**Kick-off: label printer applicator with tamp**

Our customers build packing lines and fit our units into them. They want a label printer applicator that prints a label and presses it onto the top of a passing carton. We plan 150 a year. It is a middle-priced product: cost matters, but a stopped line costs the user more.

**Given**
- The 6-inch tabletop printer that our customers already stock spares for: 338 wide, 457 deep, 321 mm high, 18 kg, 180 W, up to 250 mm/s. Labels leave 182 mm above its feet and 25 mm ahead of its front. Its peel latch, lower down, stands 11 mm further forward. Its media cover swings up from one flank.
- The customer's stand: two M12 pivot threads on one axis, one at each side of the printer, and four M10 on a 100 mm square to lock the tilt.
- 115 V, 280 W in all; plant air at 5 to 6 bar.

**Targets**
- Labels up to 100 x 65 mm and 5 g, on a 102 mm web. Rolls up to 300 mm across and 65 N, on 76 mm cores. The empty liner must be collected.
- Reach 75 mm below the printer's feet.
- 20 labels a minute at full reach, placed within 2 mm.
- No more than 100 N steady force on the carton, because hands come near.
- The line's stop loop must stop it. The pad may not drop when air fails, nor move by itself when air returns.
- At most 850 wide, 1,600 long and 1,000 mm high; 65 kg without labels.
- Rolls changed without tools.
- Packing halls at 5 to 40 °C, dusty and sometimes damp; no washdown.

**Making it**
We have an ordinary machine builder's shop for cutting, machining, sheet metal, welding and assembly. Outside suppliers can cast, mould, extrude, print and coat, and sell us catalogue parts.

**Design reasoning**

### What the pad has to do

The pad must wait about 1 mm ahead of the peel edge, take the label, and end 75 mm below the printer's feet. The peel latch stands 11 mm ahead of that edge, so a pad that goes straight down hits it with 10 mm of overlap. This decides the layout.

The load cases are:
- 100 N up on the pad, 190 mm out from the frame
- a 65 N roll on an open-ended spindle
- a full roll that must stop when the printer stops

| Choice | Option | Result |
|---|---|---|
| Path | Down only, pad set further forward | The label must jump more than 11 mm of open air; placement suffers |
| | **Forward, then down** | Clears latch and liner by 65 mm or more; needs a second slide |
| Tamp drive | Electric axis | Needs a motor, brake, drive and force limit |
| | **Air cylinder** | A pressure regulator limits the force |
| Frame | Two full side plates | The second closes the open end of the reels |
| | **One upright and a low cheek** | Rolls slide on from the free side |
| Unwind | Powered | Another motor and its control |
| | **Dancer with band brake** | Works from web tension alone |

### Down: force, sway and stopping

A 20 mm bore cylinder with an 8 mm rod drives the slide. Lifting at 3 bar gives 0.3 x 264 mm² = 79 N against a 33 N slide. The down port has a regulator whose range ends at 2 bar, so the push is 0.2 x 314 = 63 N. With the weight, the carton feels 96 N.

Two 16 mm rods, 88 mm apart, guide the slide in dry polymer bushes. The pad's centre is 71 mm to the side of the cylinder, so pressing puts 96 x 71 = 6.8 N m on the rods, with 309 mm free. Aluminium rods would be 0.9 kg lighter and bring the press force down to 87 N, but the pad would sway 1.0 mm, half of what placement allows. The rods are therefore stainless steel, which cuts the sway to 1.0 x 69/193 x 96/87 = 0.4 mm. With 12 mm rods it would be 1.1 mm.

Collars with urethane bumpers end the stroke at 270 mm. The pad face then goes from 183 mm above the deck to 87 mm below it. Pilot checks trap air under the piston after a stop; 33 N / 264 mm² = 1.25 bar holds the slide.

### Forward: keeping the press force off the shuttle's rods

A bought dual-rod cylinder under the tooling plate carries the pad on an arm that runs back beneath its body. Left free, the arm would bend 1.6 mm under 100 N and put 20 N m into the rods. An acetal thrust plate on the arm therefore runs 0.2 mm below the body. The gap closes at little more than 10 N, and the body takes the rest.

The plate must travel 56 mm to lie wholly under the body. A 50 mm stroke is too short, so I take 75 mm. A switch releases the tamp only when the shuttle is out.

The pad has 28 holes of 1.5 mm. At 10 kPa they hold 0.5 N, against 0.05 N for the label. A jet tube below the peel edge blows the label up to the pad.

### A frame that lets the printer open

The 10 mm upright stands on the printer's media side. A gap 365 mm long and open at the top lets the cover swing and the ribbon pass. The neck ahead of the gap is 115 mm wide. There, 100 N x 195 mm gives 19.5 N m and 10 MPa.

The drawback is that ribbon is changed from the outer side and labels from the other. Cross bars carry the two base plates, and the middle bar runs on under the cheek to the second stand pivot.

### Letting web out and winding liner in

A full roll at 250 mm/s turns at 1.7 rad/s with an inertia of 0.08 kg m². With the dancer home, an estimated 0.8 N m of brake stops it within about 21 mm of web. The dancer roller swings 84 mm. Its spring draws it home, and a second spring tightens the band by degrees. Two 6004 bearings, 31 mm between centres, carry the roll; the nearer takes about 480 N, hubs and discs included. A clamp lever frees the outer disc by hand.

The empty 50 mm mandrel must turn at 95 rpm to keep up. The 300 rpm gearmotor through 20:56 teeth gives 107 rpm. A leather clutch slips at 2 x 0.4 x 22 N x 26 mm = 0.46 N m. The motor offers 0.64 x 2.8 = 1.8 N m, so the clutch sets the tension: about 18 N on the empty mandrel and 5 N on a 190 mm roll. If the liner is two fifths of the web's thickness, a 300 mm label roll leaves about 190 mm of liner, inside the 210 mm disc.

### Materials and processes at 150 a year

No piece repays a mould or a die at this volume. Most flat pieces are cut by laser, and most of the rest is machined from stock.

| Pieces | Material | Process and what it asks |
|---|---|---|
| Upright, bases, cheek, reel support, screen and air plates | 6061-T6 | Laser, then drilled and tapped in jigs; flat outlines, and a milled pocket in the cheek |
| Guide block, riser, tooling plate, pad arm, manifold, unwind post | 6061-T6 | Milled; bores that must align are finished in one set-up |
| Rollers, housing, mandrel, clutch hub and plate | 6061-T6 | Turned |
| Unwind and rewind shafts | stainless 303 | Turned; bearing seats ground, flats for set screws |
| Guide rods | stainless 303 | Ground bar, faced, tapped and cross-drilled |
| Roller axles, dancer pivot | hardened shaft steel | Ground stock, faced; axles tapped, flats on the pivot |
| Bushes, pad face, thrust plate, core hub | acetal | Turned or milled |
| Reel discs | polycarbonate | Routed; the roll stays visible |
| Friction discs | leather | Laser |
| Boxes and covers | 5052-H32 | Laser and press brake |

The printer, cylinders, valves, regulators, gearmotor, touchscreen, power supply and safety relay are bought.

### Hoses and the stop circuit

A rubber grip in the upright holds every line that runs to the tamp. All slack is in the free loop: 520 mm of hose for a 375 mm span to the shuttle, and 535 for 465 to the pad.

The air filter sits behind the air panel, and its bowl ends 56 mm above the upright's lower edge. Slung below the regulators, it would hang 73 mm under the lowest pad position, where a stray carton could burst the bowl.

The line's loop and our own stop button act on one safety relay. It cuts the printer's mains, the rewind motor and every valve coil. The dump valve brings air back slowly, and the operator must restart on the screen.

### Assembly and service

1. Bars, bases, cheek and edge-mounted plates go on the upright.
2. The rewind, unwind and rollers follow, each spindle with its bearings already pressed on.
3. Control box, air set, valves and screen are fitted; the filter is screwed on from behind the air panel.
4. The printer is set against its locators and screwed from below.
5. The tamp is built on the bench and hung on two pins, and the pad follows. A jack screw sets its height; slots set the gap to the peel edge.

The clutch's pressure plate follows wear along a key.

### Check against the brief

| Target | Verdict |
|---|---|
| Labels 100 x 65 mm | Met: pad 104 x 70 |
| Roll 300 mm, 65 N | Met: 305 mm discs; shaft at about 16 MPa, or 48 with a notch factor of 3, against a fatigue limit of about 240 |
| Liner collected | Not yet shown: the 210 mm disc holds it only if the liner is under half the web's thickness, which the buyer must tell us; tension to be tested |
| Reach 75 mm below feet | Met: 87 |
| 20 a minute | To be tested: 0.26 s feed, 0.5 s shuttle, 1.5 s tamp and 0.3 s for valves give 23 |
| Within 2 mm | Missed: play of 0.14 mm over a 77 mm block gives 0.8 at the pad, and sway 0.4; just 50 mm of the upright's neck adds 19 N m x 50 mm / (69 GPa x 9,580 mm⁴) x 237 mm = 0.3. That makes 1.5, and nothing yet holds the rest of the upright, the shuttle's play and the label's pick-up within the 0.5 left |
| 100 N steady | To be tested: 96 by calculation, so it must be measured with the down port's regulator fully open; impact too |
| Stop, air loss and return | To be tested |
| 850 x 1,600 x 1,000 mm | Met: 722 wide (790 with the cover open), 1,435 with the pad out, 799 high with the pad down |
| 65 kg | Estimated at 50 to 57; to be weighed |
| 115 V, 280 W | Met: 180 for the printer, about 50 drawn from the 100 W supply and at most 12 lost in the control box make 242 |
| Tool-free roll change | Met: clamp lever, ball plungers and liner clasp work by hand, and ribbon cores push on |
| Stand's M12 pivots and four M10 | Met: pivots on one axis in upright and cheek, M10 on a 100 mm square |
| Air at 5 to 6 bar | Met for the cylinders, set at 3; the ejector's 4.5 leaves 0.5 for filter and regulator, so its vacuum must be tested at 5 |
| Damp, dusty hall, 5 to 40 °C | To be tested: damp takes up half the bush play |
| Middle price | Not costed: bought parts and shop hours must be priced before release |

Two weak spots remain, and each is a need missed. Placement isn't held within its tolerance. A rib, still to be sized, must keep the upright's bending well within the 0.8 mm that play and sway leave, which the shuttle's play and the label's pick-up also draw on. To size it, the plate's bending and twist must be worked out all the way from the tamp's riser to the stand. There is no guard, so safety near hands rests on the force limit. A hinged guard with a switch on the safety relay must close off the pad's path down to the cartons, at some cost. Its opening over the cartons, its distance from the pad and a hinge clear of the moving hoses have still to be worked out.

You will not find the rib or the guard in the model that follows. Both hold up its release: the guard because people could be hurt, the rib because labels would land too far off.

design.py (build123d, millimetres) builds the pieces and their assembly, and ends with product, the parts list, where each made piece names the folder of its shop programs. Its other words: bodies: what moves as one, the first standing still; joins: how the copies of a body hold; joints: a tree, each at 0 in the pose drawn; stops: copies that meet at the end of a range; couples: gears, screws, belts and cables; springs: their two ends; cables: drawn only; order: each copy with the way it comes from, and how far; show: about six seconds of the product at work; stands: false if it is held, hung or bolted down; mounted: what a wall, door or bench holds; carries: the load of its use; yearly: how many are made in a year; spec: the ratings, loads, sizes and flows of such a product; drives: what moves each axis; tools: tool points with their payload. Part 1 of 5:

FILE: design.py
"""Label printer applicator with a dual-action tamp, built round a bought tabletop printer."""

from math import acos, asin, atan2, cos, degrees, dist, pi, radians, sin, tan

from build123d import *


# x = 0 is the upright's inner face and y = 0 the printer's front; heights count from the deck, the top of the base.
DECK = 60
WEB_X, WEB_W, WEB_T = -190, 102, 0.2

# Frame
PLATE_T, BASE_T = 10, 6
NOSE_Y, NOSE_Z, HEAD_Y, HEAD_Z, LEG_Y, KEEL_Z, CORNER = -253, 160, 44, 489, -35, -60, 16
SPINE_Z, TAIL_Y = 318, 850
HOSE_SLOT, HOSE_SLOT_SIZE, HOSE_SLOT_R = (-222, 319), (32, 106), 10
GRIP_H, LANE_PITCH, LANES = 34, 7, {0: 4, 1: 4, 3: 6, 4: 6, 5: 6, 6: 6, 7: 6, 8: 6, 9: 6, 10: 4}  # the lines in the slot, by place and diameter
ACCESS_HOLE, SPARE_HOLES = (-29, 176), [(-54, 171), (-74, 171)]
MEDIA_GAP, MEDIA_SILL = (80, 445), 150  # open to the top, for the printer's cover and a ribbon of 90
WINDOWS = {(650, 225): (135, 130), (512, 55): (76, 70), (780, 182): (90, 56)}
CABLE_HOLE, CABLE_HOLE_D = (490, 120), 34
CLIP_BORE, CLIP_T, CLIP_TAB, CLIPS = 20, 1.2, 16, [(385, 138, -90), (238, 138, -90), (47, 200, 0), (-130, 243, -90), (2, 255, -90)]  # y, z and the way each tab points
YOKE = (385, 55)  # the stand's yoke pivots on an M12 in the upright and one in the cheek
STAND_HOLES = [(YOKE[0] + y, YOKE[1] + z) for y in (-50, 50) for z in (-50, 50)]  # four M10 on a 100 square lock its tilt
BASE_W, BASE_FRONT, BASE_SEAM, BASE_REAR = 379, -24, 361, 632
BASE_WINDOW_X, BASE_WINDOW_W, BASE_RIM = -180, 246, 50
BAR_L, BAR_W, BAR_H, BAR_ROWS, BAR_Y = 320, 40, 25, (-11, 11), (28, BASE_SEAM, 605)
BAR_Z, BAR_SCREW_X = -BASE_T - BAR_H / 2, (-40, -170, -300)
BAR_POCKET, CHEEK_POCKET, CHEEK_POCKET_Z = (112, 32, 21), (96, 136, 8), 152
CHEEK_X, CHEEK_Y, CHEEK_T, CHEEK_W, CHEEK_H = -358, 424, 12, 120, 246
CHEEK_SCREW_Y, YOKE_BAR_L = (BASE_SEAM + BAR_ROWS[1], 464), CHEEK_T / 2 - CHEEK_X  # the middle bar runs on under the cheek
GUIDE_L, GUIDE_W, GUIDE_T, GUIDE_DROP, GUIDE_R, GUIDE_SCREWS = 145, 26, 6, 12, 3, [(-50, 10), (50, 10)]
LOCATOR_Y, LOCATOR_L, LOCATOR_H, LOCATOR_ROWS = (16, YOKE[0]), 40, 16, (-10, 10)

# Printer
PRINTER_LEFT, PRINTER_RIGHT, PRINTER_SEAM, PRINTER_D, PRINTER_H, SKIN, FOOT = -348, -10, -245, 457, 321, 2.5, 2
SLOPE_FOOT, SLOPE_TOP, ROOF_END, REAR_H, COVER_SEAM_Z = (0, 214), (82, PRINTER_H), 330, 268, 138
PRINTER_FEET = [(x, y) for x in (-320, -38) for y in (70, 420)]
PANEL, PANEL_SIZE, DISPLAY, DISPLAY_SIZE, LAMP = (-296, 71), (97, 118), (-293, 99), (62, 48), (-337, 124)
KEY_SIZE = (13, 10)
KEYS = [(-335, 102), (-335, 59), (-306, 59), (-276, 59), (-258, 59), (-322, 44), (-306, 44), (-290, 44), (-258, 44), (-335, 28), (-306, 28)]
PANE, PANE_SIZE = (-130, 85), (220, 82)
PEEL_LEFT, PEEL_RIGHT, PEEL_Z = -246, -124, 182
PEEL_BULGE = [(-26, 112), (-31, 122), (-33, 138), (-30, 156), (-23, 168)]
LATCH_X, LATCH_W, DOOR_BROW = -185, 44, 242
DOOR_WAIST, DOOR_SILL, DOOR_REAR = 264, 155, 440
HINGE, HINGE_Y, HINGE_L, KNUCKLE_L, KNUCKLE_D, HINGE_PIN_D, LEAF, DOOR_SWING = (PRINTER_SEAM, 324), (130, 280), 40, 20, 5.5, 2.5, (4, 16), 150
WALL_X, WALL_T, OUTBOARD_X = -250, 4, -70  # cast centre wall and the mechanism's outer plate
PLATEN_D, PLATEN_Y, SPINDLE_D = 20, 30, 25
MODULE, PLATEN_TEETH, SMALL_TEETH, LARGE_TEETH, PINION_TEETH, TAKE_UP_TEETH, TRAIN_ANGLE = 1, 48, 24, 60, 18, 72, 60
GEAR_X, GEAR_W, NEMA_PILOT = -275, 10, 38.1
NEMA_HOLES = [(u * 47.14 / 2, v * 47.14 / 2) for u in (-1, 1) for v in (-1, 1)]  # NEMA 23
PRINTER_BOARD, WALL_HOLES = (345, 170), [(150, 150), (57, 211)]  # the holes pass the motor's and the head's cables
HEAD_SPRING_X, HEAD_SPRING_Y, HEAD_T, HEAD_BAR_Z = (-220, -178, -136, -94), 38, 8, 206

# Rollers
ROLLER_D, ROLLER_L, ROLLER_X, AXLE_D, AXLE_L, AXLE_SOCKET, STANDOFF_L = 20, 202, -284, 12, 221, 3, 68
STANDOFF_D, SPACER_D, SPACER_L, WEB_COLLAR_D, WEB_COLLAR_T = 22, 15, 12.2, 32, 11
TUBE_BORE, BUSH_D, BUSH_L, BUSH_FLANGE = 14, 16, 12, 1.5
COLLAR_INSERT, COLLAR_INSERT_R = (3, 4), 15.5  # a brass insert takes the set screw: thread and length, and its mouth from the axis
IDLERS = {"front roller": (-12, -38), "lower idler": (655, -38), "upper idler": (1014, 175)}
SET_BACK = {"upper idler": -PLATE_T}  # this one stands on the reel support

# Tamp
TAMP_X, TAMP_Y, TAMP_STROKE = -119, -150, 270
BLOCK_Z, BLOCK_L, BLOCK_W, BLOCK_H, NOTCH_W, NOTCH_H, SEAT_Z, PORT_Z = 295, 144, 44, 77, 54, 13, 23, (10, 361)
BLOCK_SCREWS, BLOCK_DOWELS = [(y, z) for y in (-10, 10) for z in (16, 61)], [(0, 30), (0, 47)]
ROD_D, ROD_L, ROD_X, ROD_SOCKET, ROD_SUNK = 16, 440, (-44, 44), 2, 6
GUIDE_BUSH_D, GUIDE_BUSH_L, GUIDE_FLANGE_D, GUIDE_FLANGE_T, KEEPER_OFFSET = 22, 25, 28, 3, 18  # dry-running flanged bushes to ISO 2795
GUIDE_PLAY = 0.14  # as pressed in; warm, damp air swells the bush by 0.07
COLLAR_D, COLLAR_T, COLLAR_SLIT, COLLAR_SCREW, COLLAR_SEAT, COLLAR_SPIN, BUMPER_T = 34, 13, 1.5, 12, 5, -67, 8
BORE, BARREL_D, CAP_D, CAP_L, BARREL_L, NOSE_D, PISTON_ROD_D, PISTON_TOP = 20, 21.5, 27, 20, 330, 22, 8, 340  # nose and ports of ISO 6432
PORT_D, PORT_PITCH = 9.73, 0.907  # G1/8
COUPLER_D, COUPLER_FLATS, COUPLER_FLAT_L = 16, 14, 8
COUPLER_L, TIE_Z, SENSOR_Z, SENSOR_SPIN, PORT_SPIN = 27, (457, 584), 636, -25, (0, 4)
SUPPORT_T, SUPPORT_W, SUPPORT_H, SUPPORT_Y = 22, 80, 100, -152
SUPPORT_SCREWS, SUPPORT_DOWELS, SUPPORT_SUNK, RISER_SUNK = [(-26, 50), (26, 50)], [(-26, 14), (26, 86)], 7, 9
RISER_T, RISER_W, RISER_Z, RISER_H, RISER_Y = 25, 84, 264, 159, -154
RISER_ROWS, RISER_HOLE_Z, RISER_SPARE_Z = (-26, 26), (279, 408), (433, 458)
RISER_TRAVEL, RISER_PIN_D, RISER_PIN_Z, KEYWAY_DEPTH, JACK_X = 6, 8, (305, 400), 11, -6.5  # two pins keep the riser plumb, and a jack screw sets its height
TOOLING_Z, TOOLING_T, TOOLING_X, TOOLING_Y, TONGUE_T, TONGUE_W, TONGUE_Y = 244, 12, (-95, 67), (-15, 32), 4, 40, -45

# Shuttle and pad
SHUTTLE_X, SHUTTLE_Y, SHUTTLE_W, SHUTTLE_L, SHUTTLE_H, SHUTTLE_ROD_X = -180, -250, 64, 145, 24, (-14, 14)
SHUTTLE_STROKE, SHUTTLE_OUT, SHUTTLE_GAP, SHUTTLE_BORE_END, END_PLATE_T = 75, 50, 13, 127, 12
SHUTTLE_SCREW_Y, SHUTTLE_PORT_Y, END_SCREW_X, END_SCREW_Y = (-183, -127), (-207, -128), (-21, 21), 6.5
GROOVE_X, GROOVE, OUT_SWITCH_Y, OUT_SWITCH_L = 28, 3, -216, 24
ARM_W, ARM_L, ARM_T = 60, 245, 8
THRUST_SIZE, THRUST_PROUD, THRUST_SCREW_X = (48, 24, 4), 0.8, (-16, 16)
PAD_Y, PAD_W, PAD_L, MANIFOLD_H, PAD_T = -111, 104, 70, 23, 5
PAD_ROWS, PAD_PORT_Y, PAD_PORT_Z, PLENUM = (-19, 19), (-12, 12), 13, (80, 46, 4)
PAD_SCREWS = [(x, y) for x in (-45.5, 45.5) for y in (-28.5, 28.5)]
PAD_HOLES = [(11 * (i - 3), 11 * (k - 1.5)) for i in range(7) for k in range(4)]
EYE_X, EYE_T, EYE_SCREW_X, EYE_SCREW_Z = -8, 10, (-6, 6), 14
LEAD_CLIP, EYE_CLIP, SWITCH_CLIP = (4, 0.8, 7, 6, 3), (-36, 6), (-91, 2)  # bore, wall, tab, width and screw; places on the manifold and the tooling plate
ASSIST, ASSIST_D, ASSIST_BORE, ASSIST_L, ASSIST_X, ASSIST_ANGLE = (-32, 174), 8, 4, 138, -243, 125
CLAMP_T, CLAMP_W, CLAMP_X, CLAMP_Z, CLAMP_FOOT, CLAMP_ROWS = 12, 18, -116, 226, (10, 28), (-7, 7)

# Unwind, dancer and brake
UNWIND, REEL_D, DISC_T, DISC_BORE, DISC_PCD, ROLL_D, CORE_D = (930, 392), 305, 3, 36, 50, 200, 76.2
REEL_GAP, CLAMP_HUB_D, CLAMP_HUB_T, HUB_SLIT, HANDLE_OFFSET, HANDLE_SEAT = 104, 72, 24, 2, 25, 18
HUB_L, HUB_SCREW_Z, PLUNGER_Z, HUB_HINGE, DRUM_SCREW_Z = 92, -25, -60, 5.5, 6
HUB_INSERT, HUB_INSERT_R = (6, 12), 26  # a brass insert takes the set screw
PLUNGER_D, PLUNGER_L, PLUNGER_BALL_D, PLUNGER_STROKE, PLUNGER_PROUD = 12, 16, 10, 4, 0.6  # a free ball stands so far above the core's bore
PLUNGER_COLLAR_D, PLUNGER_COLLAR_T = 13, 2.3  # the plunger is pressed in until this collar seats
UNWIND_END, UNWIND_D, SHOULDER_D, SEAT_D = -292, 25, 23, 20.01  # the bearing seats are k5
BEARING_BORE, BEARING_D, BEARING_W, HOUSING_L, LIP, LIP_BORE, RETAINER_R = 20, 42, 12, 46, 3, 37, 25.5  # 6004 bearings
INNER_SPACER_D, RELIEF_D, SEAT_L = 25, 19.5, 13
SHAFT_FLAT, SHAFT_FLAT_L = 1, 10  # under each set screw that carries torque
POST_Y, POST_Z = (900, 976), (240, 418)
POST_POCKET_Z, POST_POCKET = 280, (64, 68, 22)
POST_SCREWS = [(y, z) for y in (915, 961) for z in (255, 300)]  # countersunk, so that the dancer's spring passes over them
REEL_SUPPORT_Y, REEL_SUPPORT_Z = (715, 985), 215
REEL_SLOTS = [(y, z) for y in (740, 820) for z in (235, 295)]
DANCER, DANCER_L, DANCER_W, DANCER_T, DANCER_ANGLE, DANCER_SWING = (940, 354), 160, 24, 10, -34, 30
STOP_PIN_D, PIVOT_FLAT, FLAT_W, LEVER_TURN = 8, 0.5, 8, 90  # two flats on the pivot set the lever at this angle to the arm
DRUM_D, DRUM_BORE, DRUM_L, BAND_X, BAND_W, BAND_T, LEVER_L, STUD_D, STUD_L = 36, 18, 22, 2.2, 8, 1.5, 28, 6, 25
BAND_ANCHOR, BAND_EYE_D, SPRING_X, SPRING_ANGLE = (957, 340), 6, 14.5, -60
DANCER_SPRING_L, DANCER_SPRING_FREE, DANCER_SPRING_D, DANCER_WIRE = 96, 68, 20, 2.2  # 63 N at home, and 96 N at the end of the swing
BAND_SPRING_L, BAND_SPRING_FREE, BAND_SPRING_D, BAND_WIRE = 39, 31.3, 11, 1.5  # 47 N: the band bites from 20 degrees before home, with about 0.8 N m or more at home

# Rewind
REWIND, REWIND_DISC_D, MANDREL_D, MANDREL_L, MANDREL_SOCKET, MANDREL_PCD = (740, 70), 210, 50, 108, 60, 37
HOUSING_D, PILOT_D, HOUSING_PCD = 66, 44, 55
CLASP_D, CLASP_R, CLASP_LEGS, CLASP_SPREAD, CLASP_PROUD, CLASP_LOOP = 4, 19, (134, 54), 0.15, 3, 20  # drawn out, the clasp leaves the wound liner 2 mm of slack
CLUTCH_D, CLUTCH_BORE, CLUTCH_X, CLUTCH_SCREW_X, FRICTION_T, PRESSURE_T = 76, 15, 28, 16, 2, 5
CLUTCH_SPRING_L, CLUTCH_SPRING_FREE, CLUTCH_SPRING_D, CLUTCH_WIRE = 22, 33, 28, 2  # 22 N: the clutch slips at 0.45 N m
CLUTCH_TAKE_UP, SLEEVE_D, SLEEVE_L = 4, 23, 14  # the nut goes this much further, to 0.6 N m, before its washer meets the shaft's shoulder
CLUTCH_KEY, KEY_X, KEYSEAT_DEPTH, KEYWAY_R = (5, 12), 54, 3, 9.8  # parallel key DIN 6885 A 5x5x12
BELT_PITCH, BELT_TEETH, BELT_W, BELT_T, PITCH_LINE, TOOTH_GAP_D, TOOTH_DEPTH = 5, 95, 9, 1.7, 0.57, 3.3, 2.2  # HTD 5M
PULLEY_TEETH, MOTOR_PULLEY_TEETH, PULLEY_W, PULLEY_HUB_D, PULLEY_HUB_L, PULLEY_BUSH_D, PULLEY_BUSH_L = 56, 20, 12, 22, 12, 19, 10
MOTOR, MOTOR_SCREW_Z, MOTOR_SHAFT_D, MOTOR_FLAT_L, MOTOR_L = (600.5, 70), (-23, 23), 8, 25, 124
SUPPRESSOR_D, SUPPRESSOR_L, SUPPRESSOR_SCREWS = 44, 14, [(0, -15), (0, 15)]
COVER, COVER_SIZE, COVER_T, COVER_EAR = (681, 70), (238, 116, 82), 1.5, 18
COVER_SCREWS = [(u, v) for u in (-91, 91) for v in (-69, 69)]

# Touchscreen
SCREEN_ARM_Y, SCREEN_ARM_Z, SCREEN_ARM_L, SCREEN_ARM_H, EDGE_PLATE_T, SCREEN_ARM_ROWS = 26, 190, 325, 66, 12, (-22, 0, 22)
SCREEN_X, SCREEN_Z, SCREEN_SIZE, GLASS_SIZE, CASE_DEPTH, CASE_T, BEZEL_T = 250, 304, (186, 133), (141, 79), 50, 1.5, 6
SCREEN_PLATE_W, SCREEN_PLATE_Z, SCREEN_PLATE_T, SCREEN_SOCKET = 80, (168, 342), 6, (-64, -30)
SCREEN_PLATE_SCREWS = [(x, z) for x in (-29, 29) for z in (178, 200)]
VESA = [(u, v) for u in (-25, 25) for v in (-25, 25)]  # VESA 50, M4

# Air set
AIR_Y, AIR_PANEL_L, AIR_PANEL_Z, AIR_PANEL_ROWS = 205, 234, (-32, 110), (-17, 39, 95)
AIR_WINDOW, AIR_WINDOW_SIZE = (112, 76), (140, 42)
AIR_X, AIR_Z, REGULATOR_X, REGULATOR_W, GAUGE_Z, REGULATOR_SCREWS = 151, 8, (-46, 46), 38, 14, [(-12, 26), (12, -8)]
PIPE_D, PIPE_PITCH, PIPE_RUN, PIPE_FACE, PIPE_GRIP, FILTER_L = 13.7, 1.41, 78, 15, 8, 48  # 1/4 NPT
RESERVOIR, RESERVOIR_L, RESERVOIR_NECK, NEEDLE_VALVE, VENTURI, VENTURI_ROWS = (220, 92), 137, 16, (149, -21), (219, -23), (-15, 15)
VALVE_Y, VALVE_Z, VALVE_BASE, VALVE_ROWS, VALVE_PITCH = -93, 264, (62, 118, 28), (-50, 50), 18
VALVE_H, SANDWICH_H, CHECK_H = 54, 22, 16
STATIONS = {"assist": SANDWICH_H, "blow": SANDWICH_H, "shuttle": SANDWICH_H, "dump": 0, "tamp": SANDWICH_H + CHECK_H}  # from the front, and what stands under each valve
VALVE_OUTLETS = [(x, z) for z in (7, 21) for x in (22, 35, 48)]

# Emergency stop, on the upright's outer face
STOP, STOP_BOX, STOP_SCREWS, STOP_FLOOR = (-10, 420), (68, 68, 53), [(-26, -24), (26, 24)], 5

# Control box
BOX_Y, BOX_Z, BOX_SIZE, BOX_T = 685, 203, (280, 330, 117.5), 2
CORNER_GAP, GASKET_W, GASKET_T, GASKET_SQUEEZE = 0.2, 10, 3.5, 1
BRACKET_LEG, BRACKET_T, BRACKET_L, BRACKET_HOLE, BRACKET_Z, FOOT_SCREW_Z = 30, 3, 26, 17, 85, 25
LID_SCREW_X, LID_SCREW_Z = (-100, 100), 108
GLAND_Z, SOCKET_Y = 40, (-110, -75)
GLAND_HOLES = [(32 * (k - 3.5), GLAND_Z) for k in range(8)] + [(-64, 72)]
BOARD, BOARD_SIZE, BOARD_CORNER, BOARD_T, STANDOFF_H = (0, -65), (170, 90), 3, 1.6, 10
BOARD_HOLES = [(x, y) for x in (-80, 0, 80) for y in (-40, 40)]
PLUGS = {"printer": (-66, -34), "motor": (-50, -34), "valves": (-24, -34), "shuttle": (10, -34), "home": (23, -34), "eye": (39, -34),
         "screen": (58, -34), "stop": (70, -12), "product": (70, 12), "supply": (50, 33)}
SUPPLY, SUPPLY_SIZE, SUPPLY_SCREW_X = (-20, 75), (129, 97, 30), (-39, 39)
RELAY, RELAY_SIZE, RELAY_SCREW_Y = (-111, 60), (45, 90, 75), (-35, 35)
INLET, INLET_SIZE, INLET_SCREW_X, EARTH_STUD = (85, 55), (28, 48), (-20, 20), (110, 85)

# Metric threads and their holes
PITCH = {3: 0.5, 4: 0.7, 5: 0.8, 6: 1, 8: 1.25, 10: 1.5, 12: 1.75}
CLEARANCE = {3: 3.4, 4: 4.5, 5: 5.5, 6: 6.6, 8: 9, 10: 11}
CAP_HEAD = {3: 5.5, 4: 7, 5: 8.5, 6: 10, 8: 13}
BUTTON_HEAD = {3: 5.7, 4: 7.6, 5: 9.5, 6: 10.5, 8: 14}
WASHER = {4: (4.3, 9, 0.8), 6: (6.4, 12, 1.6), 8: (8.4, 16, 1.6)}
LOCK_WASHER = {3: (3.1, 6, 0.5), 4: (4.1, 8, 0.8), 5: (5.1, 10, 1), 8: (8.2, 16, 1.4)}  # NF E 25-511 Z, pressed flat under screws with a short grip
INSERT_HOLE = {3: 4, 6: 7}
SINK_RATIO = 2.24  # ISO 10642

WAYS = {"+X": ((0, 1, 0), (1, 0, 0)), "-X": ((0, 1, 0), (-1, 0, 0)), "+Y": ((1, 0, 0), (0, 1, 0)),
        "-Y": ((1, 0, 0), (0, -1, 0)), "+Z": ((1, 0, 0), (0, 0, 1)), "-Z": ((1, 0, 0), (0, 0, -1))}
UP, DOWN = (Align.CENTER, Align.CENTER, Align.MIN), (Align.CENTER, Align.CENTER, Align.MAX)
CUT = Mode.SUBTRACT


def polar(centre, radius, angle, aside=0):
    """The point so far from centre at that angle, moved aside to the left."""
    c, s = cos(radians(angle)), sin(radians(angle))
    return centre[0] + radius * c - aside * s, centre[1] + radius * s + aside * c


def ring_of(count, diameter, first=0, centre=(0, 0)):
    return [polar(centre, diameter / 2, first + 360 * k / count) for k in range(count)]


# Places that follow from the sizes
SLOPE = Plane((0, *SLOPE_FOOT), (1, 0, 0), (0, SLOPE_FOOT[1] - SLOPE_TOP[1], SLOPE_TOP[0] - SLOPE_FOOT[0]))
PLATEN = (PLATEN_Y, PEEL_Z - PLATEN_D / 2)
COMPOUND = polar(PLATEN, MODULE * (PLATEN_TEETH + SMALL_TEETH) / 2, 0)
STEPPER = polar(COMPOUND, MODULE * (LARGE_TEETH + PINION_TEETH) / 2, -90)
RIBBON_IDLER = polar(COMPOUND, MODULE * LARGE_TEETH, TRAIN_ANGLE)
TAKE_UP = polar(RIBBON_IDLER, MODULE * (SMALL_TEETH + TAKE_UP_TEETH) / 2, TRAIN_ANGLE)
RIBBON_SUPPLY = polar(TAKE_UP, 100, 0)
PEEL_NOSE, NIP_ROD, EXIT_ROD, ENTRY_ROD = (-23.5, PEEL_Z - 1.5, 1.5), (0, 150, 5), (-18, 93, 6), (110, PEEL_Z - 6, 6)
RIBBON_RODS = [(62, PEEL_Z + 4.5, 4), (14, PEEL_Z + 4.5, 4), (30, 224, 4)]
RIBBON_ROLL_D = (60, 42)
DANCER_ROLLER = polar(DANCER, DANCER_L, DANCER_ANGLE)
ROLLERS = {**IDLERS, "dancer roller": DANCER_ROLLER}
DANCER_PINS = [polar(DANCER, 18, DANCER_ANGLE, (DANCER_W + STOP_PIN_D) / 2), polar(DANCER, 24, DANCER_ANGLE - DANCER_SWING, -(DANCER_W + STOP_PIN_D) / 2)]
LEVER_ANGLE = DANCER_ANGLE + LEVER_TURN
LEVER_STUD = polar(DANCER, -LEVER_L, LEVER_ANGLE)
SPRING_ANCHOR = polar(LEVER_STUD, DANCER_SPRING_L + STUD_D, SPRING_ANGLE)
BAND_ANGLE = degrees(atan2(UNWIND[1] - LEVER_STUD[1], UNWIND[0] - LEVER_STUD[0]) + asin((DRUM_D + BAND_T) / 2 / dist(UNWIND, LEVER_STUD)))
BAND_SPRING_X = BAND_X + BAND_W / 2 + 1
BAND_EYE = polar(LEVER_STUD, BAND_SPRING_L + (STUD_D + BAND_EYE_D) / 2, BAND_ANGLE)
POST_X = -PLATE_T - HOUSING_L
WEB_LEFT, REEL_LEFT, REEL_RIGHT = WEB_X - WEB_W / 2, WEB_X - REEL_GAP / 2, WEB_X + REEL_GAP / 2
BLOCK_TOP, CYLINDER_Z = BLOCK_Z + BLOCK_H, BLOCK_Z + SEAT_Z
TOOLING_TOP, SHUTTLE_Z = TOOLING_Z + TOOLING_T, TOOLING_Z - SHUTTLE_H / 2
END_PLATE_Y = SHUTTLE_Y - SHUTTLE_GAP - SHUTTLE_OUT - END_PLATE_T
ARM_TOP = SHUTTLE_Z - SHUTTLE_H / 2 - 1
MANIFOLD_Z = ARM_TOP - ARM_T - MANIFOLD_H
PLUNGER_GAP = PLUNGER_STROKE - PLUNGER_PROUD
PULLEY_X = CLUTCH_X + FRICTION_T
PULLEY_D, MOTOR_PULLEY_D = [round(teeth * BELT_PITCH / pi - 2 * PITCH_LINE, 1) for teeth in (PULLEY_TEETH, MOTOR_PULLEY_TEETH)]
CLUTCH_SPRING_X = PULLEY_X + PULLEY_W + FRICTION_T + PRESSURE_T
PIPE_Y = AIR_Y - REGULATOR_W / 2
FILTER_Y = PIPE_Y + PIPE_RUN - PIPE_FACE + FILTER_L / 2  # behind the air panel, above the cartons' reach
SCREEN_Y = SCREEN_ARM_Y - EDGE_PLATE_T / 2 - SCREEN_PLATE_T
BOX_X = PLATE_T + BOX_SIZE[0] / 2


def facing(spot, way="+Z", spin=0):
    """A place whose z axis points that way."""
    return Plane(spot, *WAYS[way]).location * Rot(0, 0, spin)


def point(x, y, z):
    return [x, y, DECK + z]


def at(x, y, z, way="+Z", spin=0):
    return facing(tuple(point(x, y, z)), way, spin)


def outline(plane, *corners):
    """A closed outline; a corner with a third number is rounded to that radius."""
    with BuildSketch(plane) as sketch:
        with BuildLine():
            Polyline(*[c[:2] for c in corners], close=True)
        make_face()
        for u, v, radius in [c for c in corners if len(c) == 3]:
            fillet(sketch.vertices().sort_by_distance((u, v, 0))[0], radius)
    return sketch.sketch


def half_section(steps, bore=(), start=0, edge=0.5):
    """Half the section of a turned piece. steps and bore: (diameter, length) along z from start. Outer corners are chamfered by edge."""
    def flank(rows):
        z, corners = start, []
        for diameter, length in rows:
            corners += [(diameter / 2, z), (diameter / 2, z := z + length)]
        return corners
    corners = flank(steps) + flank(bore or [(0, sum(length for _, length in steps))])[::-1]
    shape = []
    for before, here, after in zip(corners[-1:] + corners, corners, corners[1:] + corners[:1]):
        convex = (here[0] - before[0]) * (after[1] - here[1]) > (here[1] - before[1]) * (after[0] - here[0])
        size = min(edge, round(0.35 * min(dist(before, here), dist(here, after)), 1))
        if convex and here[0] and size:
            shape += [tuple(h + (o - h) * size / dist(here, other) for h, o in zip(here, other)) for other in (before, after)]
        else:
            shape.append(here)
    return outline(Plane.XZ, *shape)


def link_shape(radius, end, end_radius):
    """Two circles, at the origin and at end, joined by their tangents."""
    heading, spread = degrees(atan2(end[1], end[0])), degrees(acos((radius - end_radius) / dist((0, 0), end)))
    with BuildSketch() as sketch:
        with BuildLine():
            near = ThreePointArc(*[polar((0, 0), radius, heading + a) for a in (spread, 180, -spread)])
            far = ThreePointArc(*[polar(end, end_radius, heading + a) for a in (-spread, 0, spread)])
            Line(near @ 1, far @ 0)
            Line(far @ 1, near @ 0)
        make_face()
    return sketch.sketch


def strip_shape(wheels, thickness, play=0.05):
    """The edge view of a strip that is led round wheels: (u, v, radius, 1 for a left turn or -1)."""
    turns = [side * (radius + play + thickness / 2) for _, _, radius, side in wheels]
    headings = [degrees(atan2(b[1] - a[1], b[0] - a[0]) - asin((q - p) / dist(a[:2], b[:2])))
                for a, b, p, q in zip(wheels, wheels[1:], turns, turns[1:])]
    with BuildSketch() as sketch:
        with BuildLine():
            ends = []
            for face in (-thickness / 2, thickness / 2):
                spot = lambda k, heading: polar(wheels[k], turns[k] + face, heading - 90)
                for k, heading in enumerate(headings):
                    Line(spot(k, heading), spot(k + 1, heading))
                for k, (into, out) in enumerate(zip(headings, headings[1:]), 1):
                    wrap = wheels[k][3] * (wheels[k][3] * (out - into) % 360)
                    ThreePointArc(spot(k, into), spot(k, into + wrap / 2), spot(k, out))
                ends.append((spot(0, headings[0]), spot(-1, headings[-1])))
            for one, other in zip(*ends):
                Line(one, other)
        make_face()
    return sketch.sketch


def gear_shape(teeth, tooth_at, z=0):
    """Involute teeth of 20 degrees, one of them pointing at that angle."""
    pitch_r = MODULE * teeth / 2
    base_r, involute = pitch_r * cos(radians(20)), lambda a: tan(a) - a
    radii = [pitch_r + MODULE * step for step in (-1.25, -0.5, 0.25, 1)]
    halves = [degrees((pi * MODULE / 4 - 0.05) / pitch_r + involute(radians(20)) - involute(acos(min(base_r / r, 1)))) for r in radii]
    tooth = [(r, -h) for r, h in zip(radii, halves)] + list(zip(radii, halves))[::-1]
    return outline(Plane.XY.offset(z), *[polar((0, 0), r, tooth_at + 360 * k / teeth + h) for k in range(teeth) for r, h in tooth])


def channel_shape(plane, width, height, t, ear=0):
    """The section of a bent channel, inside radius t, with ears turned outward."""
    w = width / 2
    lip = [(w, height - t, t), (w + ear, height - t), (w + ear, height), (w - t, height, 2 * t)] if ear else [(w, height), (w - t, height)]
    side = [(w, 0, 2 * t), *lip, (w - t, t, t)]
    return outline(plane, *side, *[(-c[0], *c[1:]) for c in side[::-1]])


def block(xs, ys, zs, mode=Mode.ADD):
    with Locations((sum(xs) / 2, sum(ys) / 2, sum(zs) / 2)):
        Box(abs(xs[1] - xs[0]), abs(ys[1] - ys[0]), abs(zs[1] - zs[0]), mode=mode)


def boss(diameter, height, way, spots):
    with Locations(*[facing(spot, way) for spot in spots]):
        Cylinder(diameter / 2, height, align=UP)


def drill(diameter, depth, way, spots):
    """Holes into the face that looks that way."""
    with Locations(*[facing(spot, way) for spot in spots]):
        Cylinder(diameter / 2, depth, align=DOWN, mode=CUT)


def tap(size, depth, way, spots, pitch=None):
    """Blind threads, with the tap drill three pitches deeper."""
    pitch = pitch or PITCH[size]
    drill(size, depth, way, spots)
    drill(size - pitch, depth + 3 * pitch, way, spots)


def cone(diameter, depth, way, spots):
    with Locations(*[facing(spot, way) for spot in spots]):
        Cone(diameter / 2 - depth, diameter / 2, depth, align=DOWN, mode=CUT)


def countersink(size, depth, way, spots):
    drill(CLEARANCE[size], depth, way, spots)
    cone(SINK_RATIO * size, (SINK_RATIO * size - CLEARANCE[size]) / 2, way, spots)


def counterbore(size, depth, sunk, way, spots):
    drill(CLEARANCE[size], depth, way, spots)
    drill(CAP_HEAD[size] + 1, sunk, way, spots)


def lead_in(diameter, way, spots, size=0.5):
    cone(diameter + 2 * size, size, way, spots)


def hexagon(across_flats, z=0):
    with BuildSketch(Plane.XY.offset(z)) as sketch:
        RegularPolygon(across_flats / 2, 6, major_radius=False)
    return sketch.sketch


def rounded(plane, spots, width, height, radius):
    with BuildSketch(plane) as sketch:
        with Locations(*spots):
            RectangleRounded(width, height, radius)
    return sketch.sketch


def slots(plane, spots, travel, width, angle=0):
    with BuildSketch(plane) as sketch:
        with Locations(*spots):
            SlotCenterToCenter(travel, width, rotation=angle)
    return sketch.sketch


def on_x(x, spots):
    return [(x, u, v) for u, v in spots]


def on_y(y, spots):
    return [(u, y, v) for u, v in spots]


def on_z(z, spots):
    return [(u, v, z) for u, v in spots]


def moved(spots, by):
    return [(u + by[0], v + by[1]) for u, v in spots]


# Screw patterns that two pieces share
BAR_SCREWS = [(y + row, BAR_Z) for y in BAR_Y for row in BAR_ROWS]
BASE_SCREWS = [(x, y) for y, _ in BAR_SCREWS for x in BAR_SCREW_X]
CHEEK_SCREWS = [(CHEEK_X, y) for y in CHEEK_SCREW_Y]
LOCATOR_SCREWS = [(y + row, LOCATOR_H / 2) for y in LOCATOR_Y for row in LOCATOR_ROWS]
RISER_SCREWS = [(RISER_Y + row, z) for row in RISER_ROWS for z in RISER_HOLE_Z]
EDGE_SCREWS = [(SCREEN_ARM_Y, SCREEN_ARM_Z + row) for row in SCREEN_ARM_ROWS] + [(AIR_Y + EDGE_PLATE_T / 2, z) for z in AIR_PANEL_ROWS]
VALVE_SCREWS = [(VALVE_Y + row, VALVE_Z + VALVE_BASE[2] / 2) for row in VALVE_ROWS]
HOUSING_SCREWS, RETAINERS = ring_of(4, HOUSING_PCD, 45), ring_of(2, 2 * RETAINER_R, 45)
DISC_SCREWS, MANDREL_SCREWS = [polar((0, 0), DISC_PCD / 2, angle) for angle in (60, 120, 240, 300)], ring_of(3, MANDREL_PCD, 60)
STEPPER_SCREWS = moved(NEMA_HOLES, STEPPER)
MOTOR_SCREWS = [(MOTOR[0], MOTOR[1] + z) for z in MOTOR_SCREW_Z]
KEEPERS = [(ROD_X[0] - KEEPER_OFFSET, 0), (ROD_X[1] + KEEPER_OFFSET, 0)]
CLAMP_SCREWS = [(ASSIST[0], CLAMP_Z + row) for row in CLAMP_ROWS]
RISER_PINS = [(RISER_Y, z) for z in RISER_PIN_Z]
REGULATOR_HOLES = [(AIR_X + x + u, AIR_Z + v) for x in REGULATOR_X for u, v in REGULATOR_SCREWS]
VENTURI_SCREWS = [(VENTURI[0] + row, VENTURI[1]) for row in VENTURI_ROWS]
CLIP_SCREWS = [polar(clip, CLIP_TAB, clip[2]) for clip in CLIPS]
BOX_SCREWS = [(side * (BOX_SIZE[1] / 2 - BOX_T - BRACKET_HOLE), z) for z in (FOOT_SCREW_Z, BRACKET_Z) for side in (-1, 1)]
UNIT_SCREWS = [(SUPPLY[0] + x, SUPPLY[1]) for x in SUPPLY_SCREW_X] + [(RELAY[0], RELAY[1] + y) for y in RELAY_SCREW_Y]
BRACKET_SCREW = (BOX_T + BRACKET_HOLE - BOX_SIZE[0] / 2, BRACKET_Z)


# ---------------------------------------------------------------- frame

def make_upright():
    with BuildPart() as part:
        extrude(outline(Plane.YZ, (NOSE_Y + CORNER, NOSE_Z), (LEG_Y, NOSE_Z, 45), (LEG_Y, KEEL_Z + CORNER), (LEG_Y + CORNER, KEEL_Z),
                        (TAIL_Y - CORNER, KEEL_Z), (TAIL_Y, KEEL_Z + CORNER), (TAIL_Y, SPINE_Z), (MEDIA_GAP[1], SPINE_Z, 6),
                        (MEDIA_GAP[1], MEDIA_SILL, 20), (MEDIA_GAP[0], MEDIA_SILL, 20), (HEAD_Y, SPINE_Z + 30), (HEAD_Y, HEAD_Z, 6),
                        (NOSE_Y + CORNER, HEAD_Z), (NOSE_Y, HEAD_Z - CORNER), (NOSE_Y, NOSE_Z + CORNER)), PLATE_T, dir=(1, 0, 0))
        extrude(rounded(Plane.YZ, [HOSE_SLOT], *HOSE_SLOT_SIZE, HOSE_SLOT_R), PLATE_T, mode=CUT)
        for middle, size in WINDOWS.items():
            extrude(rounded(Plane.YZ, [middle], *size, 20), PLATE_T, mode=CUT)
        extrude(slots(Plane.YZ, [MOTOR], 5, 19), PLATE_T, mode=CUT)  # the motor slides to ease the belt on and off
        extrude(slots(Plane.YZ, MOTOR_SCREWS, 5, 7.5), PLATE_T, mode=CUT)
        holes = {22: [ACCESS_HOLE], 12: [YOKE], RISER_PIN_D - 0.02: RISER_PINS, CLEARANCE[4]: CLAMP_SCREWS, CABLE_HOLE_D: [CABLE_HOLE], PILOT_D + 0.4: [REWIND],
                 CLEARANCE[8]: [*BAR_SCREWS, IDLERS["front roller"], IDLERS["lower idler"]], CLEARANCE[6]: EDGE_SCREWS, CLEARANCE[5]: moved(HOUSING_SCREWS, REWIND),
                 10: STAND_HOLES, 8: [*RISER_SCREWS, *[(RISER_Y + row, z) for row in RISER_ROWS for z in RISER_SPARE_Z], *REEL_SLOTS],
                 5: [*VALVE_SCREWS, *moved(BOX_SCREWS, (BOX_Y, BOX_Z))], 4: [*SPARE_HOLES, *LOCATOR_SCREWS, *moved(COVER_SCREWS, COVER)]}
        for diameter, spots in holes.items():
            drill(diameter, PLATE_T, "-X", on_x(0, spots))
        tap(4, 6, "+X", on_x(PLATE_T, CLIP_SCREWS + moved(STOP_SCREWS, STOP)))
    return part.part


def base_plate(front, rear, shift=0):
    here = lambda spots: on_z(0, [s for s in spots if front < s[1] < rear])
    with BuildPart() as part:
        extrude(outline(Plane.XY, (-BASE_W, front, 2), (0, front), (0, rear), (-BASE_W, rear, 2)), BASE_T, dir=(0, 0, -1))
        extrude(rounded(Plane.XY, [(BASE_WINDOW_X, (front + rear) / 2 + shift)], BASE_WINDOW_W, rear - front - 2 * BASE_RIM - 2 * shift, 20), -BASE_T, mode=CUT)
        countersink(5, BASE_T, "+Z", here(BASE_SCREWS))
        drill(CLEARANCE[6], BASE_T, "+Z", here(PRINTER_FEET + CHEEK_SCREWS))
        if guide := here(moved(GUIDE_SCREWS, (WEB_X, BASE_FRONT))):
            drill(4, BASE_T, "+Z", guide)
    return part.part


def make_front_base():
    return base_plate(BASE_FRONT, BASE_SEAM - 0.25, 13)


def make_rear_base():
    return base_plate(BASE_SEAM + 0.25, BASE_REAR)


def base_bar(length, through=()):
    with BuildPart() as part:
        block((-length, 0), (-BAR_W / 2, BAR_W / 2), (-BAR_H / 2, BAR_H / 2))
        tap(8, 18, "+X", [(0, row, 0) for row in BAR_ROWS])
        drill(5, BAR_H, "+Z", [(x, row, BAR_H / 2) for x in BAR_SCREW_X for row in BAR_ROWS])
        between = [((a + b) / 2, 0) for a, b in zip(BAR_SCREW_X, BAR_SCREW_X[1:])]
        extrude(rounded(Plane.XY.offset(BAR_H / 2), between, *BAR_POCKET[:2], 8), -BAR_POCKET[2], mode=CUT)
        if through:
            drill(CLEARANCE[6], BAR_H, "+Z", on_z(BAR_H / 2, through))
    return part.part


def make_cross_bar():
    return base_bar(BAR_L)


def make_yoke_bar():  # carries the head's weight out to the cheek
    return base_bar(YOKE_BAR_L, moved(CHEEK_SCREWS[:1], (0, -BASE_SEAM)))


def make_side_cheek():
    w = CHEEK_W / 2
    with BuildPart() as part:
        extrude(outline(Plane.YZ, (-w, 0), (w, 0), (w, CHEEK_H - 25), (w - 25, CHEEK_H), (25 - w, CHEEK_H), (-w, CHEEK_H - 25)), CHEEK_T / 2, both=True)
        drill(12, CHEEK_T, "+X", [(CHEEK_T / 2, YOKE[0] - CHEEK_Y, YOKE[1])])
        extrude(rounded(Plane.YZ.offset(CHEEK_T / 2), [(0, CHEEK_POCKET_Z)], *CHEEK_POCKET[:2], 12), -CHEEK_POCKET[2], mode=CUT)
        tap(6, 16, "-Z", [(0, y - CHEEK_Y, 0) for y in CHEEK_SCREW_Y])
    return part.part


def make_liner_guide():
    with BuildPart() as part:
        extrude(outline(Plane.YZ, (0, 0), (GUIDE_W - GUIDE_T, 0), (GUIDE_W - GUIDE_T, GUIDE_T), (-GUIDE_T, GUIDE_T, GUIDE_R),
                        (-GUIDE_T, -GUIDE_DROP, GUIDE_R), (0, -GUIDE_DROP)), GUIDE_L / 2, both=True)
        countersink(4, GUIDE_T, "+Z", on_z(GUIDE_T, GUIDE_SCREWS))
    return part.part


def make_printer_locator():
    with BuildPart() as part:
        extrude(rounded(Plane.YZ, [(0, 0)], LOCATOR_L, LOCATOR_H - 1, 2), PRINTER_RIGHT)
        countersink(4, -PRINTER_RIGHT, "-X", [(PRINTER_RIGHT, row, 0) for row in LOCATOR_ROWS])
    return part.part


# ---------------------------------------------------------------- rollers

def make_standoff():
    with BuildPart() as part:
        revolve(half_section([(STANDOFF_D, STANDOFF_L)], [(AXLE_D + 0.1, AXLE_SOCKET), (0, STANDOFF_L - AXLE_SOCKET)]), Axis.Z)
        drill(CLEARANCE[8], STANDOFF_L, "-Z", [(0, 0, 0)])
    return part.part


AXLE_X = AXLE_SOCKET - STANDOFF_L - AXLE_L


def make_roller_axle():
    with BuildPart() as part:
        revolve(half_section([(AXLE_D, AXLE_L)], edge=0.3), Axis.Z)
        tap(6, 13, "-Z", [(0, 0, 0)])
        tap(8, 18, "+Z", [(0, 0, AXLE_L)])
    return part.part


def make_roller_spacer():
    with BuildPart() as part:
        revolve(half_section([(SPACER_D, SPACER_L)], [(AXLE_D + 0.2, SPACER_L)], edge=0.3), Axis.Z)
    return part.part


def make_roller():
    with BuildPart() as part:
        revolve(half_section([(ROLLER_D, ROLLER_L)], [(BUSH_D, BUSH_L + 1), (TUBE_BORE, ROLLER_L - 2 * BUSH_L - 2), (BUSH_D, BUSH_L + 1)], edge=0.4), Axis.Z)
    return part.part


def make_roller_bush():
    with BuildPart() as part:
        revolve(half_section([(19, BUSH_FLANGE), (BUSH_D + 0.1, BUSH_L)], [(AXLE_D + 0.25, BUSH_FLANGE + BUSH_L)], -BUSH_FLANGE, 0.4), Axis.Z)
    return part.part


def make_web_collar():
    with BuildPart() as part:
        revolve(half_section([(WEB_COLLAR_D, WEB_COLLAR_T)], [(ROLLER_D + 0.2, WEB_COLLAR_T)], edge=0.8), Axis.Z)
        drill(INSERT_HOLE[COLLAR_INSERT[0]], 8, "+X", [(WEB_COLLAR_D / 2, 0, WEB_COLLAR_T / 2)])
    return part.part


# ---------------------------------------------------------------- tamp

def make_tamp_riser():
    here = lambda spots: moved(spots, (-RISER_Y, -RISER_Z))
    with BuildPart() as part:
        extrude(rounded(Plane.YZ, [(0, RISER_H / 2)], RISER_W, RISER_H, 1), -RISER_T)
        extrude(slots(Plane.YZ, here(RISER_SCREWS), RISER_TRAVEL, CLEARANCE[8], 90), -RISER_T, mode=CUT)  # sets the pad's height
        extrude(slots(Plane.YZ, here(RISER_PINS), RISER_TRAVEL, RISER_PIN_D + 0.06, 90), -KEYWAY_DEPTH, mode=CUT)
        drill(5, RISER_Z + RISER_H - RISER_PIN_Z[1], "+Z", [(JACK_X, 0, RISER_H)])
        counterbore(8, RISER_T, RISER_SUNK, "+X", on_x(0, here(moved(SUPPORT_SCREWS, (SUPPORT_Y, BLOCK_Z)))))
        drill(4.98, 10, "-X", on_x(-RISER_T, here(moved(SUPPORT_DOWELS, (SUPPORT_Y, BLOCK_Z)))))
    return part.part


def make_tamp_support():
    with BuildPart() as part:
        extrude(rounded(Plane.YZ, [(0, SUPPORT_H / 2)], SUPPORT_W, SUPPORT_H, 1), -SUPPORT_T)
        drill(8, SUPPORT_T, "+X", on_x(0, SUPPORT_SCREWS))
        counterbore(6, SUPPORT_T, SUPPORT_SUNK, "+X", on_x(0, moved(BLOCK_SCREWS, (TAMP_Y - SUPPORT_Y, 0))))
        drill(5.05, SUPPORT_T, "+X", on_x(0, moved(BLOCK_DOWELS, (TAMP_Y - SUPPORT_Y, 0))))
        drill(5.05, 13, "+X", on_x(0, SUPPORT_DOWELS))
    return part.part


def make_guide_block():
    with BuildPart() as part:
        extrude(rounded(Plane.XY, [(0, 0)], BLOCK_L, BLOCK_W, 6), BLOCK_H)
        block((-NOTCH_W / 2, NOTCH_W / 2), (-BLOCK_W, BLOCK_W), (0, NOTCH_H), CUT)
        drill(GUIDE_BUSH_D, BLOCK_H, "-Z", [(x, 0, 0) for x in ROD_X])
        for way, z, inward in (("-Z", 0, 1), ("+Z", BLOCK_H, -1)):
            drill(GUIDE_FLANGE_D + 0.4, GUIDE_FLANGE_T, way, [(x, 0, z) for x in ROD_X])
            lead_in(GUIDE_BUSH_D, way, [(x, 0, z + inward * GUIDE_FLANGE_T) for x in ROD_X])
            tap(5, 9, way, on_z(z, KEEPERS))
        drill(CAP_D + 1, BLOCK_H - SEAT_Z, "+Z", [(0, 0, BLOCK_H)])
        drill(NOSE_D + 0.2, SEAT_Z, "-Z", [(0, 0, 0)])  # for the M22 x 1.5 nose of ISO 6432
        drill(17, BLOCK_W / 2, "-Y", [(0, -BLOCK_W / 2, SEAT_Z + PORT_Z[0])])
        tap(6, 12, "+X", on_x(BLOCK_L / 2, BLOCK_SCREWS))
        drill(4.98, 10, "+X", on_x(BLOCK_L / 2, BLOCK_DOWELS))
    return part.part


def make_guide_rod():
    with BuildPart() as part:
        revolve(half_section([(ROD_D, ROD_L)], edge=0.8), Axis.Z)
        tap(8, 15, "-Z", [(0, 0, 0)])
        drill(5, ROD_D, "-Y", [(0, -ROD_D / 2, ROD_L - 7)])  # takes a tommy bar while the end screw is tightened
    return part.part


def make_stop_collar():
    with BuildPart() as part:
        revolve(half_section([(COLLAR_D, COLLAR_T)], [(ROD_D + 0.04, COLLAR_T)]), Axis.Z)
        block((0, COLLAR_D), (-COLLAR_SLIT / 2, COLLAR_SLIT / 2), (0, COLLAR_T), CUT)
        extrude(slots(Plane.XZ.offset(COLLAR_SEAT), [(COLLAR_SCREW + 5, COLLAR_T / 2)], 10, 8), COLLAR_D / 2, mode=CUT)
        drill(CLEARANCE[4], COLLAR_SEAT, "-Y", [(COLLAR_SCREW, -COLLAR_SEAT, COLLAR_T / 2)])
        drill(4, COLLAR_D / 2, "+Y", [(COLLAR_SCREW, COLLAR_D / 2, COLLAR_T / 2)])
    return part.part


def make_tooling_plate():
    (left, right), (front, rear), middle = TOOLING_X, TOOLING_Y, SHUTTLE_X - TAMP_X
    a, b = middle - TONGUE_W / 2, middle + TONGUE_W / 2
    with BuildPart() as part:
        extrude(outline(Plane.XY, (left, front, 2), (a, front, 7), (a, TONGUE_Y, 4), (b, TONGUE_Y, 4), (b, front, 7),
                        (right, front, 2), (right, rear, 2), (left, rear, 2)), TOOLING_T, dir=(0, 0, 1))
        block((left, right), (TONGUE_Y, front), (TONGUE_T, TOOLING_T), CUT)
        drill(CLEARANCE[8], TOOLING_T, "-Z", [(x, 0, 0) for x in ROD_X])
        drill(LOCK_WASHER[8][1] + 1, ROD_SUNK, "-Z", [(x, 0, 0) for x in ROD_X])
        drill(ROD_D + 0.5, ROD_SOCKET, "+Z", [(x, 0, TOOLING_T) for x in ROD_X])  # the rods find their places in the bushes before they are tightened
        lead_in(ROD_D + 0.5, "+Z", [(x, 0, TOOLING_T) for x in ROD_X])
        drill(8, TOOLING_T, "-Z", [(0, 0, 0)])
        extrude(slots(Plane.XY, [(middle, y - TAMP_Y) for y in SHUTTLE_SCREW_Y], 5, CLEARANCE[6], 90), TOOLING_T, mode=CUT)  # sets the pad's gap to the peel edge
        tap(3, 6, "+Z", [(SWITCH_CLIP[0] + LEAD_CLIP[2], SWITCH_CLIP[1], TOOLING_T)])
    return part.part


def make_rod_coupler():
    with BuildPart() as part:
        revolve(half_section([(8, 9), (6, 2.5), (COUPLER_D, COUPLER_L)], start=-11.5, edge=0.8), Axis.Z)
        for side in (-1, 1):
            block((-COUPLER_D, COUPLER_D), (side * COUPLER_FLATS / 2, side * COUPLER_D), (COUPLER_L - COUPLER_FLAT_L, COUPLER_L), CUT)
        tap(8, 17, "+Z", [(0, 0, COUPLER_L)])
    return part.part


def make_pad_arm():
    pad_screws = [(WEB_X - SHUTTLE_X, PAD_Y + row - END_PLATE_Y) for row in PAD_ROWS]
    with BuildPart() as part:
        extrude(rounded(Plane.XY, [(0, ARM_L / 2)], ARM_W, ARM_L, 1), -ARM_T)
        countersink(5, ARM_T, "-Z", [(x, END_SCREW_Y, -ARM_T) for x in END_SCREW_X])
        extrude(slots(Plane.XY, pad_screws, 8, CLEARANCE[5]), -ARM_T, mode=CUT)  # sets the pad across the web
        extrude(slots(Plane.XY, pad_screws, 8, 11), -ARM_T / 2, mode=CUT)
        (length, width, thickness), seat = THRUST_SIZE, PAD_Y - END_PLATE_Y
        extrude(rounded(Plane.XY, [(0, seat)], length + 0.3, width + 0.3, 4), THRUST_PROUD - thickness, mode=CUT)
        drill(3, ARM_T, "+Z", [(x, seat, 0) for x in THRUST_SCREW_X])
    return part.part


def make_thrust_plate():  # slides 0.2 under the shuttle's body, and passes the tamp's force straight to the pad
    length, width, thickness = THRUST_SIZE
    with BuildPart() as part:
        extrude(rounded(Plane.XY, [(0, 0)], length, width, 4), -thickness)
        chamfer(part.faces().sort_by(Axis.Z)[-1].edges(), 0.8)
        counterbore(3, thickness, thickness - 1.7, "+Z", [(x, 0, 0) for x in THRUST_SCREW_X])
    return part.part

def make_pad_manifold():
    with BuildPart() as part:
        extrude(rounded(Plane.XY, [(0, 0)], PAD_W, PAD_L, 2), MANIFOLD_H)
        extrude(rounded(Plane.XY, [(0, 0)], *PLENUM[:2], 7), PLENUM[2], mode=CUT)
        tap(4, 10, "-Z", on_z(0, PAD_SCREWS))
        tap(5, 10, "+Z", [(0, row, MANIFOLD_H) for row in PAD_ROWS])
        ports = [(-PAD_W / 2, y, PAD_PORT_Z) for y in PAD_PORT_Y]  # vacuum and blow, M10 x 1
        drill(10, 9, "-X", ports)
        drill(9, 24, "-X", ports)
        drill(6, PAD_PORT_Z, "-Z", [(18 - PAD_W / 2, y, 0) for y in PAD_PORT_Y])
        tap(3, 8, "-Y", [(EYE_X + x, -PAD_L / 2, EYE_SCREW_Z) for x in EYE_SCREW_X] + [(EYE_CLIP[0], -PAD_L / 2, EYE_CLIP[1] + LEAD_CLIP[2])])
    return part.part


def make_pad_face():
    with BuildPart() as part:
        extrude(rounded(Plane.XY, [(0, 0)], PAD_W, PAD_L, 2), -PAD_T)
        extrude(outline(Plane.YZ, (PAD_L / 2 - 1.5, -PAD_T), (PAD_L / 2, -PAD_T), (PAD_L / 2, 1.5 - PAD_T)), PAD_W, both=True, mode=CUT)  # leads the label on
        countersink(4, PAD_T, "-Z", on_z(-PAD_T, PAD_SCREWS))
        drill(1.5, PAD_T, "+Z", on_z(0, PAD_HOLES))
    return part.part


def make_assist_tube():
    with BuildPart() as part:
        revolve(half_section([(ASSIST_D, ASSIST_L)], [(ASSIST_BORE, ASSIST_L)], edge=0.3), Axis.Z)
        for way, z in (("-Z", 0), ("+Z", ASSIST_L)):
            tap(5, 7, way, [(0, 0, z)])
        drill(1, ASSIST_D / 2, "+X", [(ASSIST_D / 2, 0, WEB_X - ASSIST_X + 18 * k) for k in range(-2, 3)])
    return part.part


def make_assist_clamp():  # holds the tube from the upright, clear of the printer
    w, (foot_l, foot_h), tube_z = CLAMP_W / 2, CLAMP_FOOT, ASSIST[1] - CLAMP_Z
    left, right, tip = CLAMP_X - CLAMP_T / 2, CLAMP_X + CLAMP_T / 2, tube_z - w
    with BuildPart() as part:
        extrude(outline(Plane.XZ, (0, -foot_h / 2), (0, foot_h / 2), (-foot_l, foot_h / 2, 2), (-2 * foot_l, w, 8), (left, w, 6), (left, tip, 2), (right, tip, 2),
                        (right, -w, 8), (-2 * foot_l, -w, 8), (-foot_l, -foot_h / 2, 2)), CLAMP_T / 2, both=True)
        tap(4, 11, "+X", [(0, 0, row) for row in CLAMP_ROWS])
        drill(ASSIST_D + 0.1, CLAMP_T, "-X", [(left, 0, tube_z)])
        lead_in(ASSIST_D + 0.1, "-X", [(left, 0, tube_z)])
        drill(4, w, "-Z", [(CLAMP_X, 0, tip)])
    return part.part


# ---------------------------------------------------------------- unwind, dancer and brake

def make_reel_support():
    (front, rear), (y, z) = REEL_SUPPORT_Y, IDLERS["upper idler"]
    corners = [(front, REEL_SUPPORT_Z), (rear - 30, REEL_SUPPORT_Z), (y - 8, z - 16), (y + 16, z - 16), (y + 16, z + 16), (rear, REEL_SUPPORT_Z + 25), (rear, SPINE_Z), (front, SPINE_Z)]
    with BuildPart() as part:
        extrude(outline(Plane.YZ, *[(*corner, 5) for corner in from_unwind(corners)]), PLATE_T, dir=(-1, 0, 0))
        extrude(slots(Plane.YZ, from_unwind(REEL_SLOTS), 8, CLEARANCE[8]), -PLATE_T, mode=CUT)
        countersink(8, PLATE_T, "+X", on_x(0, from_unwind(POST_SCREWS)))
        drill(CLEARANCE[8], PLATE_T, "+X", on_x(0, from_unwind([(y, z)])))
        drill(5, PLATE_T, "+X", on_x(0, from_unwind([SPRING_ANCHOR])))
    return part.part


def from_unwind(spots):
    return moved(spots, (-UNWIND[0], -UNWIND[1]))
